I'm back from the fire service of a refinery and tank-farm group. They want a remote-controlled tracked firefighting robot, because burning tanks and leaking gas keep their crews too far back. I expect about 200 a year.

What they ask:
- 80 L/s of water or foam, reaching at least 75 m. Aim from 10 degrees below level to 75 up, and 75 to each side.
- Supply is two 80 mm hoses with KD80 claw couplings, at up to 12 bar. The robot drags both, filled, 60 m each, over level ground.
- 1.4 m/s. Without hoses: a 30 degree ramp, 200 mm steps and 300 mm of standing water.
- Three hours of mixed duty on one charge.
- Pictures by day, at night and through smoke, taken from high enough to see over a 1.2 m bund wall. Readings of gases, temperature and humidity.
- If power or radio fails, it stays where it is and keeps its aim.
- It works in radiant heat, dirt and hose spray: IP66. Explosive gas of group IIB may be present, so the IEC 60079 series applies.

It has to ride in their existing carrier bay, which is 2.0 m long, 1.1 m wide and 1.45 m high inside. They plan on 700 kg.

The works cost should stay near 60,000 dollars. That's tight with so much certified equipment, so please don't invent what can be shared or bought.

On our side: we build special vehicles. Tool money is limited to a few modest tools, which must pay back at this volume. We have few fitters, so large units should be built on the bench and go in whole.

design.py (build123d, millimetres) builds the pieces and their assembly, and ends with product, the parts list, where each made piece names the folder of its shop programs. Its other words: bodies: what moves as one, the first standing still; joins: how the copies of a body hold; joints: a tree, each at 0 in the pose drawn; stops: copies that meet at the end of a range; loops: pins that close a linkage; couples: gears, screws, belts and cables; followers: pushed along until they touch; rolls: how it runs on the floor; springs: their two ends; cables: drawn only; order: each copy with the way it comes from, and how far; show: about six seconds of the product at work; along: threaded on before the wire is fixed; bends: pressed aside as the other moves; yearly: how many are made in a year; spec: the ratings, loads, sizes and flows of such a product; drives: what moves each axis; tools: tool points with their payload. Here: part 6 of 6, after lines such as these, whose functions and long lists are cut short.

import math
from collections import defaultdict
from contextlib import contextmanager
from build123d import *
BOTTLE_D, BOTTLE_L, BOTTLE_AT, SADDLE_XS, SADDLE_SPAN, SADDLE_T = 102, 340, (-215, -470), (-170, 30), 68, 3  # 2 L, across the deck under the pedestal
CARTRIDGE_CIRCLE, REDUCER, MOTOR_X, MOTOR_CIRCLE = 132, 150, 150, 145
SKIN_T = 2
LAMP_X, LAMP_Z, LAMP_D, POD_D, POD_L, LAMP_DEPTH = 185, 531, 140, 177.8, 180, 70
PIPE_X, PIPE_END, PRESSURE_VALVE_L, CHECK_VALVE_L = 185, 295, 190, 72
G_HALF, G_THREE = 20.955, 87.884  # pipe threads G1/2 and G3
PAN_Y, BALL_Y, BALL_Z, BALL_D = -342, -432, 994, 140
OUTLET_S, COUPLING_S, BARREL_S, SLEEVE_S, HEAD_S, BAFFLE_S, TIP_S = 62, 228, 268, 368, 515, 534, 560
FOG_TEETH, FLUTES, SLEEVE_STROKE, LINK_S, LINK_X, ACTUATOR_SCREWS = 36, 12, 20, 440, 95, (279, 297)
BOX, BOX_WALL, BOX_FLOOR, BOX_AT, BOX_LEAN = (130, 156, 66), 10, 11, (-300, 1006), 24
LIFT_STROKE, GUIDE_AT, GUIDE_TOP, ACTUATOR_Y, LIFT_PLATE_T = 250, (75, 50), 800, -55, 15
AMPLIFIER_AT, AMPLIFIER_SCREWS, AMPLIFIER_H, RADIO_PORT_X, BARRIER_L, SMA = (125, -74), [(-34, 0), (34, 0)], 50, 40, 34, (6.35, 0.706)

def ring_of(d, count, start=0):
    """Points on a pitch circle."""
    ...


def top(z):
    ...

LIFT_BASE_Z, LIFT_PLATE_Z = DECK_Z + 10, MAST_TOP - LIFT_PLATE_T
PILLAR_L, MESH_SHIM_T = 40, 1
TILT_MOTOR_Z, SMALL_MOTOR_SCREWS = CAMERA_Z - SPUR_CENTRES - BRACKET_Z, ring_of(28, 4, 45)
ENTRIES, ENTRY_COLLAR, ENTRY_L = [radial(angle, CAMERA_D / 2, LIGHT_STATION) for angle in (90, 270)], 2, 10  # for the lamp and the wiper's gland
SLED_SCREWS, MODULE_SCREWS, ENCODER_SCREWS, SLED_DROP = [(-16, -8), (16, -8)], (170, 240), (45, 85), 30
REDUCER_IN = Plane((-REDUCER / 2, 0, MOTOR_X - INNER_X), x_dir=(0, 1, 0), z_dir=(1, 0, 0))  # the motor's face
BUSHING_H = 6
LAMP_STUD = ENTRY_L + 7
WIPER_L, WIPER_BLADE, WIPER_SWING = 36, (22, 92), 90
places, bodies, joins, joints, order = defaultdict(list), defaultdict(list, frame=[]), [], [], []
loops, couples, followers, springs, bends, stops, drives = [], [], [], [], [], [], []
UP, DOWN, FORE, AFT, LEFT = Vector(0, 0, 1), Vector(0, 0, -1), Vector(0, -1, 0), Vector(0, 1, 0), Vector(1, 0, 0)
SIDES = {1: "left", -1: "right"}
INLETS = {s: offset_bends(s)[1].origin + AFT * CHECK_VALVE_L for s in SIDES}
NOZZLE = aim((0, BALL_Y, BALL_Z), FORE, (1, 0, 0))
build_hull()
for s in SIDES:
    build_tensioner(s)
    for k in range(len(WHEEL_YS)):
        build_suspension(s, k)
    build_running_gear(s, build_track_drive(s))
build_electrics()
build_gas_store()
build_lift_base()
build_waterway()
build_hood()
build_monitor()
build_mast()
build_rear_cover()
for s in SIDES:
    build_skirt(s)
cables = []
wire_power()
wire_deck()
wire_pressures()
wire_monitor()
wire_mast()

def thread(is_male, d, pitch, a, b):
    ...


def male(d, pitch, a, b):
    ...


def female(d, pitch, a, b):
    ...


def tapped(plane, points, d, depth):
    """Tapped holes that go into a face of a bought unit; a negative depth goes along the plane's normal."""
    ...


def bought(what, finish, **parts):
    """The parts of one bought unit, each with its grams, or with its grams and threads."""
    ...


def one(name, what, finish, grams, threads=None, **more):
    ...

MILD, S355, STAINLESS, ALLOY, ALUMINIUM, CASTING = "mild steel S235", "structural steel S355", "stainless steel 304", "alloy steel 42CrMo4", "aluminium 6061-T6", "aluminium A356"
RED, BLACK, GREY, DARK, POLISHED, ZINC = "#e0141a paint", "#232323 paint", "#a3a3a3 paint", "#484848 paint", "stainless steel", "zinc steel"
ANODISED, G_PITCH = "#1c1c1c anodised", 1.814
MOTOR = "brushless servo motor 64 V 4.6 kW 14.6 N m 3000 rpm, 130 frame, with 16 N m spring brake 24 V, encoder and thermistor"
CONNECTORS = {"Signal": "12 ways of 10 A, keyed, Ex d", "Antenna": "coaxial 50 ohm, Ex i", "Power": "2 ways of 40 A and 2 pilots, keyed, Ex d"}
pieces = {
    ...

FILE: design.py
    **bought("stainless ball bearing 61918-2RS", POLISHED, Bearing_61918_inner_ring=230, Bearing_61918_outer_ring=340),
    **one("Stop key", "square key 12 x 12 x 50 with round ends", "steel", 54, material="steel C45"),
    **one("Weep screw", "vented button head screw M6 x 20, bore 2, stainless, with locking patch", POLISHED, 4, male(6, 1, 0, -20), material=STAINLESS),
    **one("Drain plug", "breather and drain plug M6 with sintered filter, stainless, precoated with thread lock", POLISHED, 2, male(6, 1, 0, -10), material=STAINLESS),
    **bought("angular contact ball bearing 7002 AC-2RS", "steel", Bearing_7002_inner_ring=12, Bearing_7002_outer_ring=18),
    **bought("angular contact ball bearing 7004 AC-2RS", "steel", Bearing_7004_inner_ring=27, Bearing_7004_outer_ring=42),
    **bought("BEARING 6002-2RS", "steel", Bearing_6002_inner_ring=12, Bearing_6002_outer_ring=18),
    **bought("BEARING 6005-2RS", "steel", Bearing_6005_inner_ring=31, Bearing_6005_outer_ring=49),
    **bought("ball bearing 6010-2RS", "steel", Bearing_6010_inner_ring=100, Bearing_6010_outer_ring=160),
    **one("Grommet 16x3", "cable grommet for a 16 hole in 3 mm sheet, EPDM", "black rubber", 2, material="rubber EPDM"),
    **one("Thick washer M10", "thick washer DIN 7349, 10.5 x 25 x 4", "black zinc flake", 13, material="steel C45"),
    **one("Wedge washer M6", "pair of wedge-locking washers M6, 6.5 x 10.8 x 1.8", "black zinc flake", 0.7, material="steel C45"),
    **one("Bonded seal M10", "bonded sealing washer M10, 10.7 x 16 x 1.5, steel with an NBR lip", ZINC, 1, material=MILD),
    **one("Shaft seal", "double-lip shaft seal 55 x 75 x 10 NBR", "black rubber", 30, material="rubber NBR"),
    **one("Worm seal", "shaft seal 12 x 22 x 5 NBR", "black rubber", 3, material="rubber NBR"),
    **one("Column seal", "shaft seal 58 x 80 x 8 NBR", "black rubber", 30, material="rubber NBR"),
    **one("Camera seal", "shaft seal 30 x 47 x 7 NBR", "black rubber", 12, material="rubber NBR"),
    **one("Cable sleeve 11", "rubber cable sleeve 8 x 11 x 6, EPDM", "black rubber", 0.4, material="rubber EPDM"),
    **one("Lock nut KM9", "lock nut KM9, M45 x 1.5, with locking insert", "steel", 120, female(45, 1.5, 0, 10)),
    **one("Lock nut KM17", "lock nut KM17, M85 x 2, with locking insert", "steel", 450, female(85, 2, 0, 16)),
    **{name: {"bought": "parallel key DIN 6885 A " + name[4:], "finish": "steel", "material": "steel C45"} for name in places if name.startswith("Key")},
    **one("Pillar M3x10", "hexagon pillar M3 x 10, male and female", "brass", 2, male(3, 0.5, 0, -5) + female(3, 0.5, 10, 3)),
    **one("Pillar M4x40", "hexagon pillar M4 x 40, male and female", "steel", 13, male(4, 0.7, 0, -8) + female(4, 0.7, PILLAR_L, PILLAR_L - 10)),
    **one("Mesh shim", "laminated shim washer 4.3 x 9 x 2, layers of 0.05, peeled to suit", POLISHED, 0.4, material=STAINLESS),
    **bought("right-angle planetary reducer 25:1, 900 N m, hollow output 40", "#5a6068 paint", Reducer_output=3800, Reducer_input=330,
             Reducer_case=(13500, tapped(Plane.XY, ring_of(CARTRIDGE_CIRCLE, 6, 30), 10, 20) + tapped(REDUCER_IN, ring_of(MOTOR_CIRCLE, 4, 45), 8, -16))),
    **bought(MOTOR, BLACK, Motor_stator=10500, Motor_rotor=4500, Motor_brake=2800, Motor_encoder=300),
    **one("Battery", "LiFePO4 battery 64 V 73.5 Ah in a flameproof case, with protection board, output and charge relays and thermistors", "#2f4f7f paint", 60000),
    **one("Servo drive", "servo drive 64 V 80 A, 200 A peak, CAN, with brake output", "aluminium", 1700),
    **one("Main fuse", "bolted fuse 300 A 80 V in its holder", "black plastic", 150),
    **one("Converter fuse", "bolted fuse 15 A 80 V in its holder", "black plastic", 45),
    **one("Charge fuse", "bolted fuse 40 A 80 V in its holder", "black plastic", 45),
    **one("Contactor", "sealed contactor 300 A, coil 24 V, with precharge", "black plastic", 450),
    **one("Converter", "isolated converter 64 V to 24 V 20 A, fused", "aluminium", 600),
    **one("Radio unit", "data and video radio with inclinometer 24 V 15 W, 1 W at each antenna", "aluminium", 450, [thread(False, *SMA, (s * RADIO_PORT_X, 0, 40), (s * RADIO_PORT_X, 0, 33)) for s in SIDES]),
    **one("Antenna barrier", "coaxial isolating barrier 50 ohm, SMA, [Ex ib] IIB", "nickel", 30, male(*SMA, 0, -6)),
    **one("Switch amplifier", "two-channel isolating switch amplifier, supply 20 to 90 V 1 W, contacts 2 A, potted with its leads, Ex mb [ib] IIB", "#2f5fa8 plastic", 160),
    **{name: part for kind, what in CONNECTORS.items() for name, part in (
        one(f"{kind} socket", f"sealed bulkhead socket M20 with pigtail, {what}", "nickel", 70, male(20, 1.5, 0, -10) + male(22, 1, 5, 18)) |
        one(f"{kind} plug", f"cable plug with coupling nut, {what}", "nickel", 70, female(22, 1, 8, 18))).items()},
    **one("Gland M12", "barrier cable gland M12 x 1.5, potted, for cables of 3 to 6.5, Ex d", "nickel", 25, male(12, 1.5, 0, -10)),
    **one("Gland M20", "barrier cable gland M20 x 1.5, potted, Ex d", "nickel", 80, male(20, 1.5, 0, -15)),
    **one("Pressure switch", "pressure switch M20, closed above 5 mbar, Ex i", POLISHED, 80, male(20, 1.5, 0, -10)),
    **one("Fill valve", "gas filling valve M16 with cap", POLISHED, 50, male(16, 1.5, 0, -10)),
    **one("Relief valve", "relief valve M16, 40 mbar, 60 L/min, with spark barrier", POLISHED, 50, male(16, 1.5, 0, -10)),
    **one("Gas inlet", "tube fitting M16 for 6 mm tube", POLISHED, 45, male(16, 1.5, 0, -10)),
    **one("Bottle filler", "filling coupling 200 bar, M16, with non-return valve and cap", POLISHED, 55, male(16, 1.5, 0, -10)),
    **one("Nitrogen bottle", "steel gas cylinder 2 L, 200 bar of nitrogen, neck M18 x 1.5", BLACK, 3200, female(18, 1.5, BOTTLE_L, BOTTLE_L - 22)),
    **one("Regulator", "cylinder valve with two-stage regulator, 200 bar to 20 mbar, limited to 25 L/min, with filling port, burst disc and contents transmitter 24 V, RS-485, Ex d", "nickel", 850, male(18, 1.5, 0, -20)),
    **one("Bottle saddle", "two-hole saddle clip 102 x 30 x 3, rubber lined", ZINC, 230, material=MILD),
    **one("Ring nut M22", "serrated ring nut M22 x 1.5", "nickel", 12, female(22, 1.5, 0, 6)),
    **one("Obstacle sensor", "ultrasonic sensor M12, 24 V, Ex m", "black plastic", 20, male(12, 1, 0, -24)),
    **one("Stop button", "latching emergency stop button M22, Ex de, IP66", "red plastic", 70, male(22, 1.5, 0, -12)),
    **one("Master switch", "key switch M22, 64 V 2 A, Ex de, IP66", "black plastic", 70, male(22, 1.5, 0, -12)),
    **one("Charge socket", "flameproof charging socket 64 V 30 A, M22, with pilot contacts that break first and a screw cap, Ex de, IP66", "aluminium", 80, male(22, 1.5, 0, -12)),
    **one("Pipe tee", "butt-weld tee DN80, 88.9 x 3", POLISHED, 1400, material=STAINLESS),
    **one("Pipe bend", "butt-weld elbow DN80 short radius, 88.9 x 3", POLISHED, 770, material=STAINLESS),
    **one("Offset bend", "butt-weld elbow 45 degrees DN80 long radius, 88.9 x 3", POLISHED, 580, material=STAINLESS),
    **one("Pressure valve", "in-line pressure-reducing valve DN80 PN16, weld ends, pilots for 6 and 10.5 bar, solenoid 24 V 8 W Ex m", POLISHED, 4500, material=STAINLESS),
    **one("Check valve", "dual-flap check valve DN80 with a drain hole in its flaps, weld end and G3", POLISHED, 1500, female(G_THREE, 2.309, CHECK_VALVE_L, 50), material=STAINLESS),
    **one("Hose coupling", "swivel fire hose coupling KD80 on G3", "aluminium", 800, male(G_THREE, 2.309, 0, -20)),
    **one("Spray valve", "solenoid valve G1/2, 24 V 8 W, Ex m, with strainer", "brass", 480, male(G_HALF, G_PITCH, 0, -14) + female(G_HALF, G_PITCH, 46, 31)),
    **one("Pressure transmitter", "pressure transmitter G1/2, 0 to 16 bar, 24 V 0.5 W, RS-485, Ex d, IP67", POLISHED, 140, male(G_HALF, G_PITCH, 0, -14)),
    **bought("plunger limit switch M8, 24 V 2 A, positive opening, with return spring and moulded lead, Ex d, IP67", BLACK, Elevation_switch=(18, male(8, 1.25, 0, -12)), Switch_plunger=2),
    **one("Switch plug", "latching wire-to-wire plug and socket, 2 ways of 5 A, keyed, in a self-adhesive holder", "black plastic", 3),
    **one("Headlight", HEADLIGHT := "LED headlight 140 mm, 24 V 40 W, Ex d, IP67", "#cfcfcf paint", 1100, male(10, 1.5, -LAMP_DEPTH - SKIN_T, -LAMP_DEPTH - 22)),
    **one("Headlight glass", HEADLIGHT, "clear", 250),
    **one("Headlight LED", HEADLIGHT, "white plastic", 3),
    **one("Antenna", "whip antenna 800 mm on an M12 bulkhead foot", "black plastic", 140, male(12, 1.75, 0, -14)),
    **one("Antenna bushing", "flameproof antenna bushing M16 x 1.5, potted, with isolating barrier and SMA socket, Ex d [ib] IIB", "brass", 35, male(16, 1.5, 0, -BOX_WALL) + female(*SMA, BUSHING_H, BUSHING_H - 7)),
    **one("Stub antenna", "stub antenna 78 mm, SMA", "black plastic", 12, male(*SMA, 0, -6)),
    **one("Beacon base", BEACON := "flameproof beacon with sounder, 24 V 10 W", "#9db8b8 paint", 1900, tapped(Plane.XY, [(40, 0), (-40, 0)], 6, -12)),
    **one("Beacon lens", BEACON, "#c01010 plastic", 250),
    **one("Beacon guard", BEACON, POLISHED, 120),
    **bought("geared DC motor 24 V 85 W, 12 N m at 50 rpm, with batteryless multi-turn absolute encoder (SSI) and suppressor, Ex d, IP67", BLACK, Gearmotor=1100, Gearmotor_rotor=450),
    **one("Inline plug", "flameproof cable plug and socket, 5 ways of 2 A, with locking ring, Ex de, IP66, on the actuator's lead", "black plastic", 20),
    **one("Hand wheel", "star knob 80, bore 12", "black plastic", 70),
    **bought("screw actuator 24 V 20 W, 600 N, 20 mm, with potentiometer and end switches, Ex d", BLACK, Nozzle_actuator=900, Nozzle_actuator_rod=90),
    **bought("screw actuator 24 V 60 W, 1000 N, 250 mm, with CAN driver, potentiometer and end switches, Ex d", BLACK, Lift_actuator=2200, Lift_actuator_rod=(600, female(8, 1.25, LIFT_PLATE_Z - LIFT_BASE_Z, LIFT_PLATE_Z - LIFT_BASE_Z - 18))),
    **one("Gas detector", "six-gas, temperature and humidity detector 24 V 3 W, RS-485, Ex d", "black plastic", 450, tapped(Plane.XY, [(-15, 0), (15, 0)], 5, 10)),
    **bought("geared brushless motor 24 V 10 W, 2.8 N m at 20 rpm, with driver, multi-turn absolute encoder and 3 N m brake at its output", "steel", Camera_motor=(230, tapped(Plane.XY, SMALL_MOTOR_SCREWS, 3, 6)), Camera_motor_rotor=70),
    **bought("capsule slip ring, 12 ways of 2 A and Ethernet", "black plastic", Slip_ring=45, Slip_ring_rotor=15),
    **one("Spare gland", "flameproof gland M20 with blanking plug", POLISHED, 190, male(20, 1.5, 0, -12)),
    **one("Zoom window", "toughened stepped sight glass 92 / 80 x 16", "#101214 glass", 225, material="glass"),
    **one("Thermal window", "stepped germanium window 92 / 80 x 10", "#303238 glass", 305, material="glass"),
    **one("Zoom camera", "30x zoom camera block 24 V 6 W", "black plastic", 330, tapped(top(-SLED_DROP), [(0, -y) for y in MODULE_SCREWS], 4, -8)),
    **one("Thermal camera", "thermal camera core 640 x 512, 24 V 4 W", "black plastic", 300, tapped(top(-SLED_DROP), [(0, -y) for y in MODULE_SCREWS], 4, -8)),
    **one("Video encoder", "two-channel video encoder 24 V 4 W, single-pair Ethernet", "aluminium", 110, tapped(top(-SLED_DROP), [(0, -y) for y in ENCODER_SCREWS], 4, -8)),
    **one("Infrared lamp", INFRARED := "infrared lamp 24 V 8 W, Ex d, on a potted line bushing M12 x 1.5", POLISHED, 690, male(12, 1.5, -ENTRY_COLLAR, LAMP_STUD - ENTRY_COLLAR)),
    **one("Infrared lamp glass", INFRARED, "#101214 glass", 20),
    **one("Wiper motor", WIPER := "window wiper with geared motor 24 V 3 W, 0.2 N m, driver and potentiometer, Ex d, on an M5 stud", POLISHED, 60, male(5, 0.8, 0, -18)),
    **one("Wiper arm", WIPER, POLISHED, 40),
    **one("Wiper blade", WIPER, "black rubber", 2, material="silicone"),
}

product = {
    "name": "Tracked firefighting robot",
    "yearly": 200,
    "pieces": pieces,
    "bodies": dict(bodies),
    "joins": joins,
    "joints": joints,
    "stops": stops,
    "loops": loops,
    "couples": couples,
    "followers": followers,
    "springs": springs,
    "bends": bends,
    "drives": drives,
    "tools": [{"on": "Fog head-1", "at": list(NOZZLE.offset(TIP_S).origin), "payload_kg": 2}],  # the water in the barrel
    "rolls": {"along": list(FORE), "wheels": [["left wheel 3", "Road wheel-3"], ["right wheel 3", "Road wheel-8"]], "driven_by": "left wheel 3"},  # these run on the tracks, and the tracks on the floor
    "cables": cables,
    "order": order,
    "show": [
        {"move": {"left track": 450, "right track": 450, "lift": LIFT_STROKE}, "seconds": 1.5},
        {"move": {"camera pan": 50, "camera tilt": 25, "wiper": WIPER_SWING}, "seconds": 1},
        {"light": True, "seconds": 0.3},
        {"move": {"pan": 50, "tilt": 45, "sleeve": SLEEVE_STROKE, "wiper": 0}, "seconds": 1.2},
        {"move": {"pan": -50, "tilt": 20, "camera pan": -50, "camera tilt": -10}, "seconds": 1.5},
        {"move": {"pan": 0, "tilt": 0, "sleeve": 0, "camera pan": 0, "camera tilt": 0, "lift": 0}, "seconds": 1.2},
    ],
    # watts: the mean of a charge used up in three hours. bore: the waterway is a ring round the baffle's stem, and this is a width
    "spec": {"grams": 700000, "volts": 64, "watts": 1570, "run_hours": 3, "ip": 66, "use": "vehicle, outdoor, wet",
             "flows": [{"of": "water", "bar": 12, "in": list(INLETS[s] + AFT * 30), "out": [25, BALL_Y - BAFFLE_S + 12, BALL_Z], "bore": 18} for s in SIDES],
             "loads": [{"on": "Nozzle barrel-1", "newtons": 3500, "way": list(AFT)}, {"on": "Tow eye-1", "newtons": 5300, "way": list(AFT)}, {"in": "Feed pipe-1", "bar": 12}, {"in": "Elbow-1", "bar": 12}]},
}
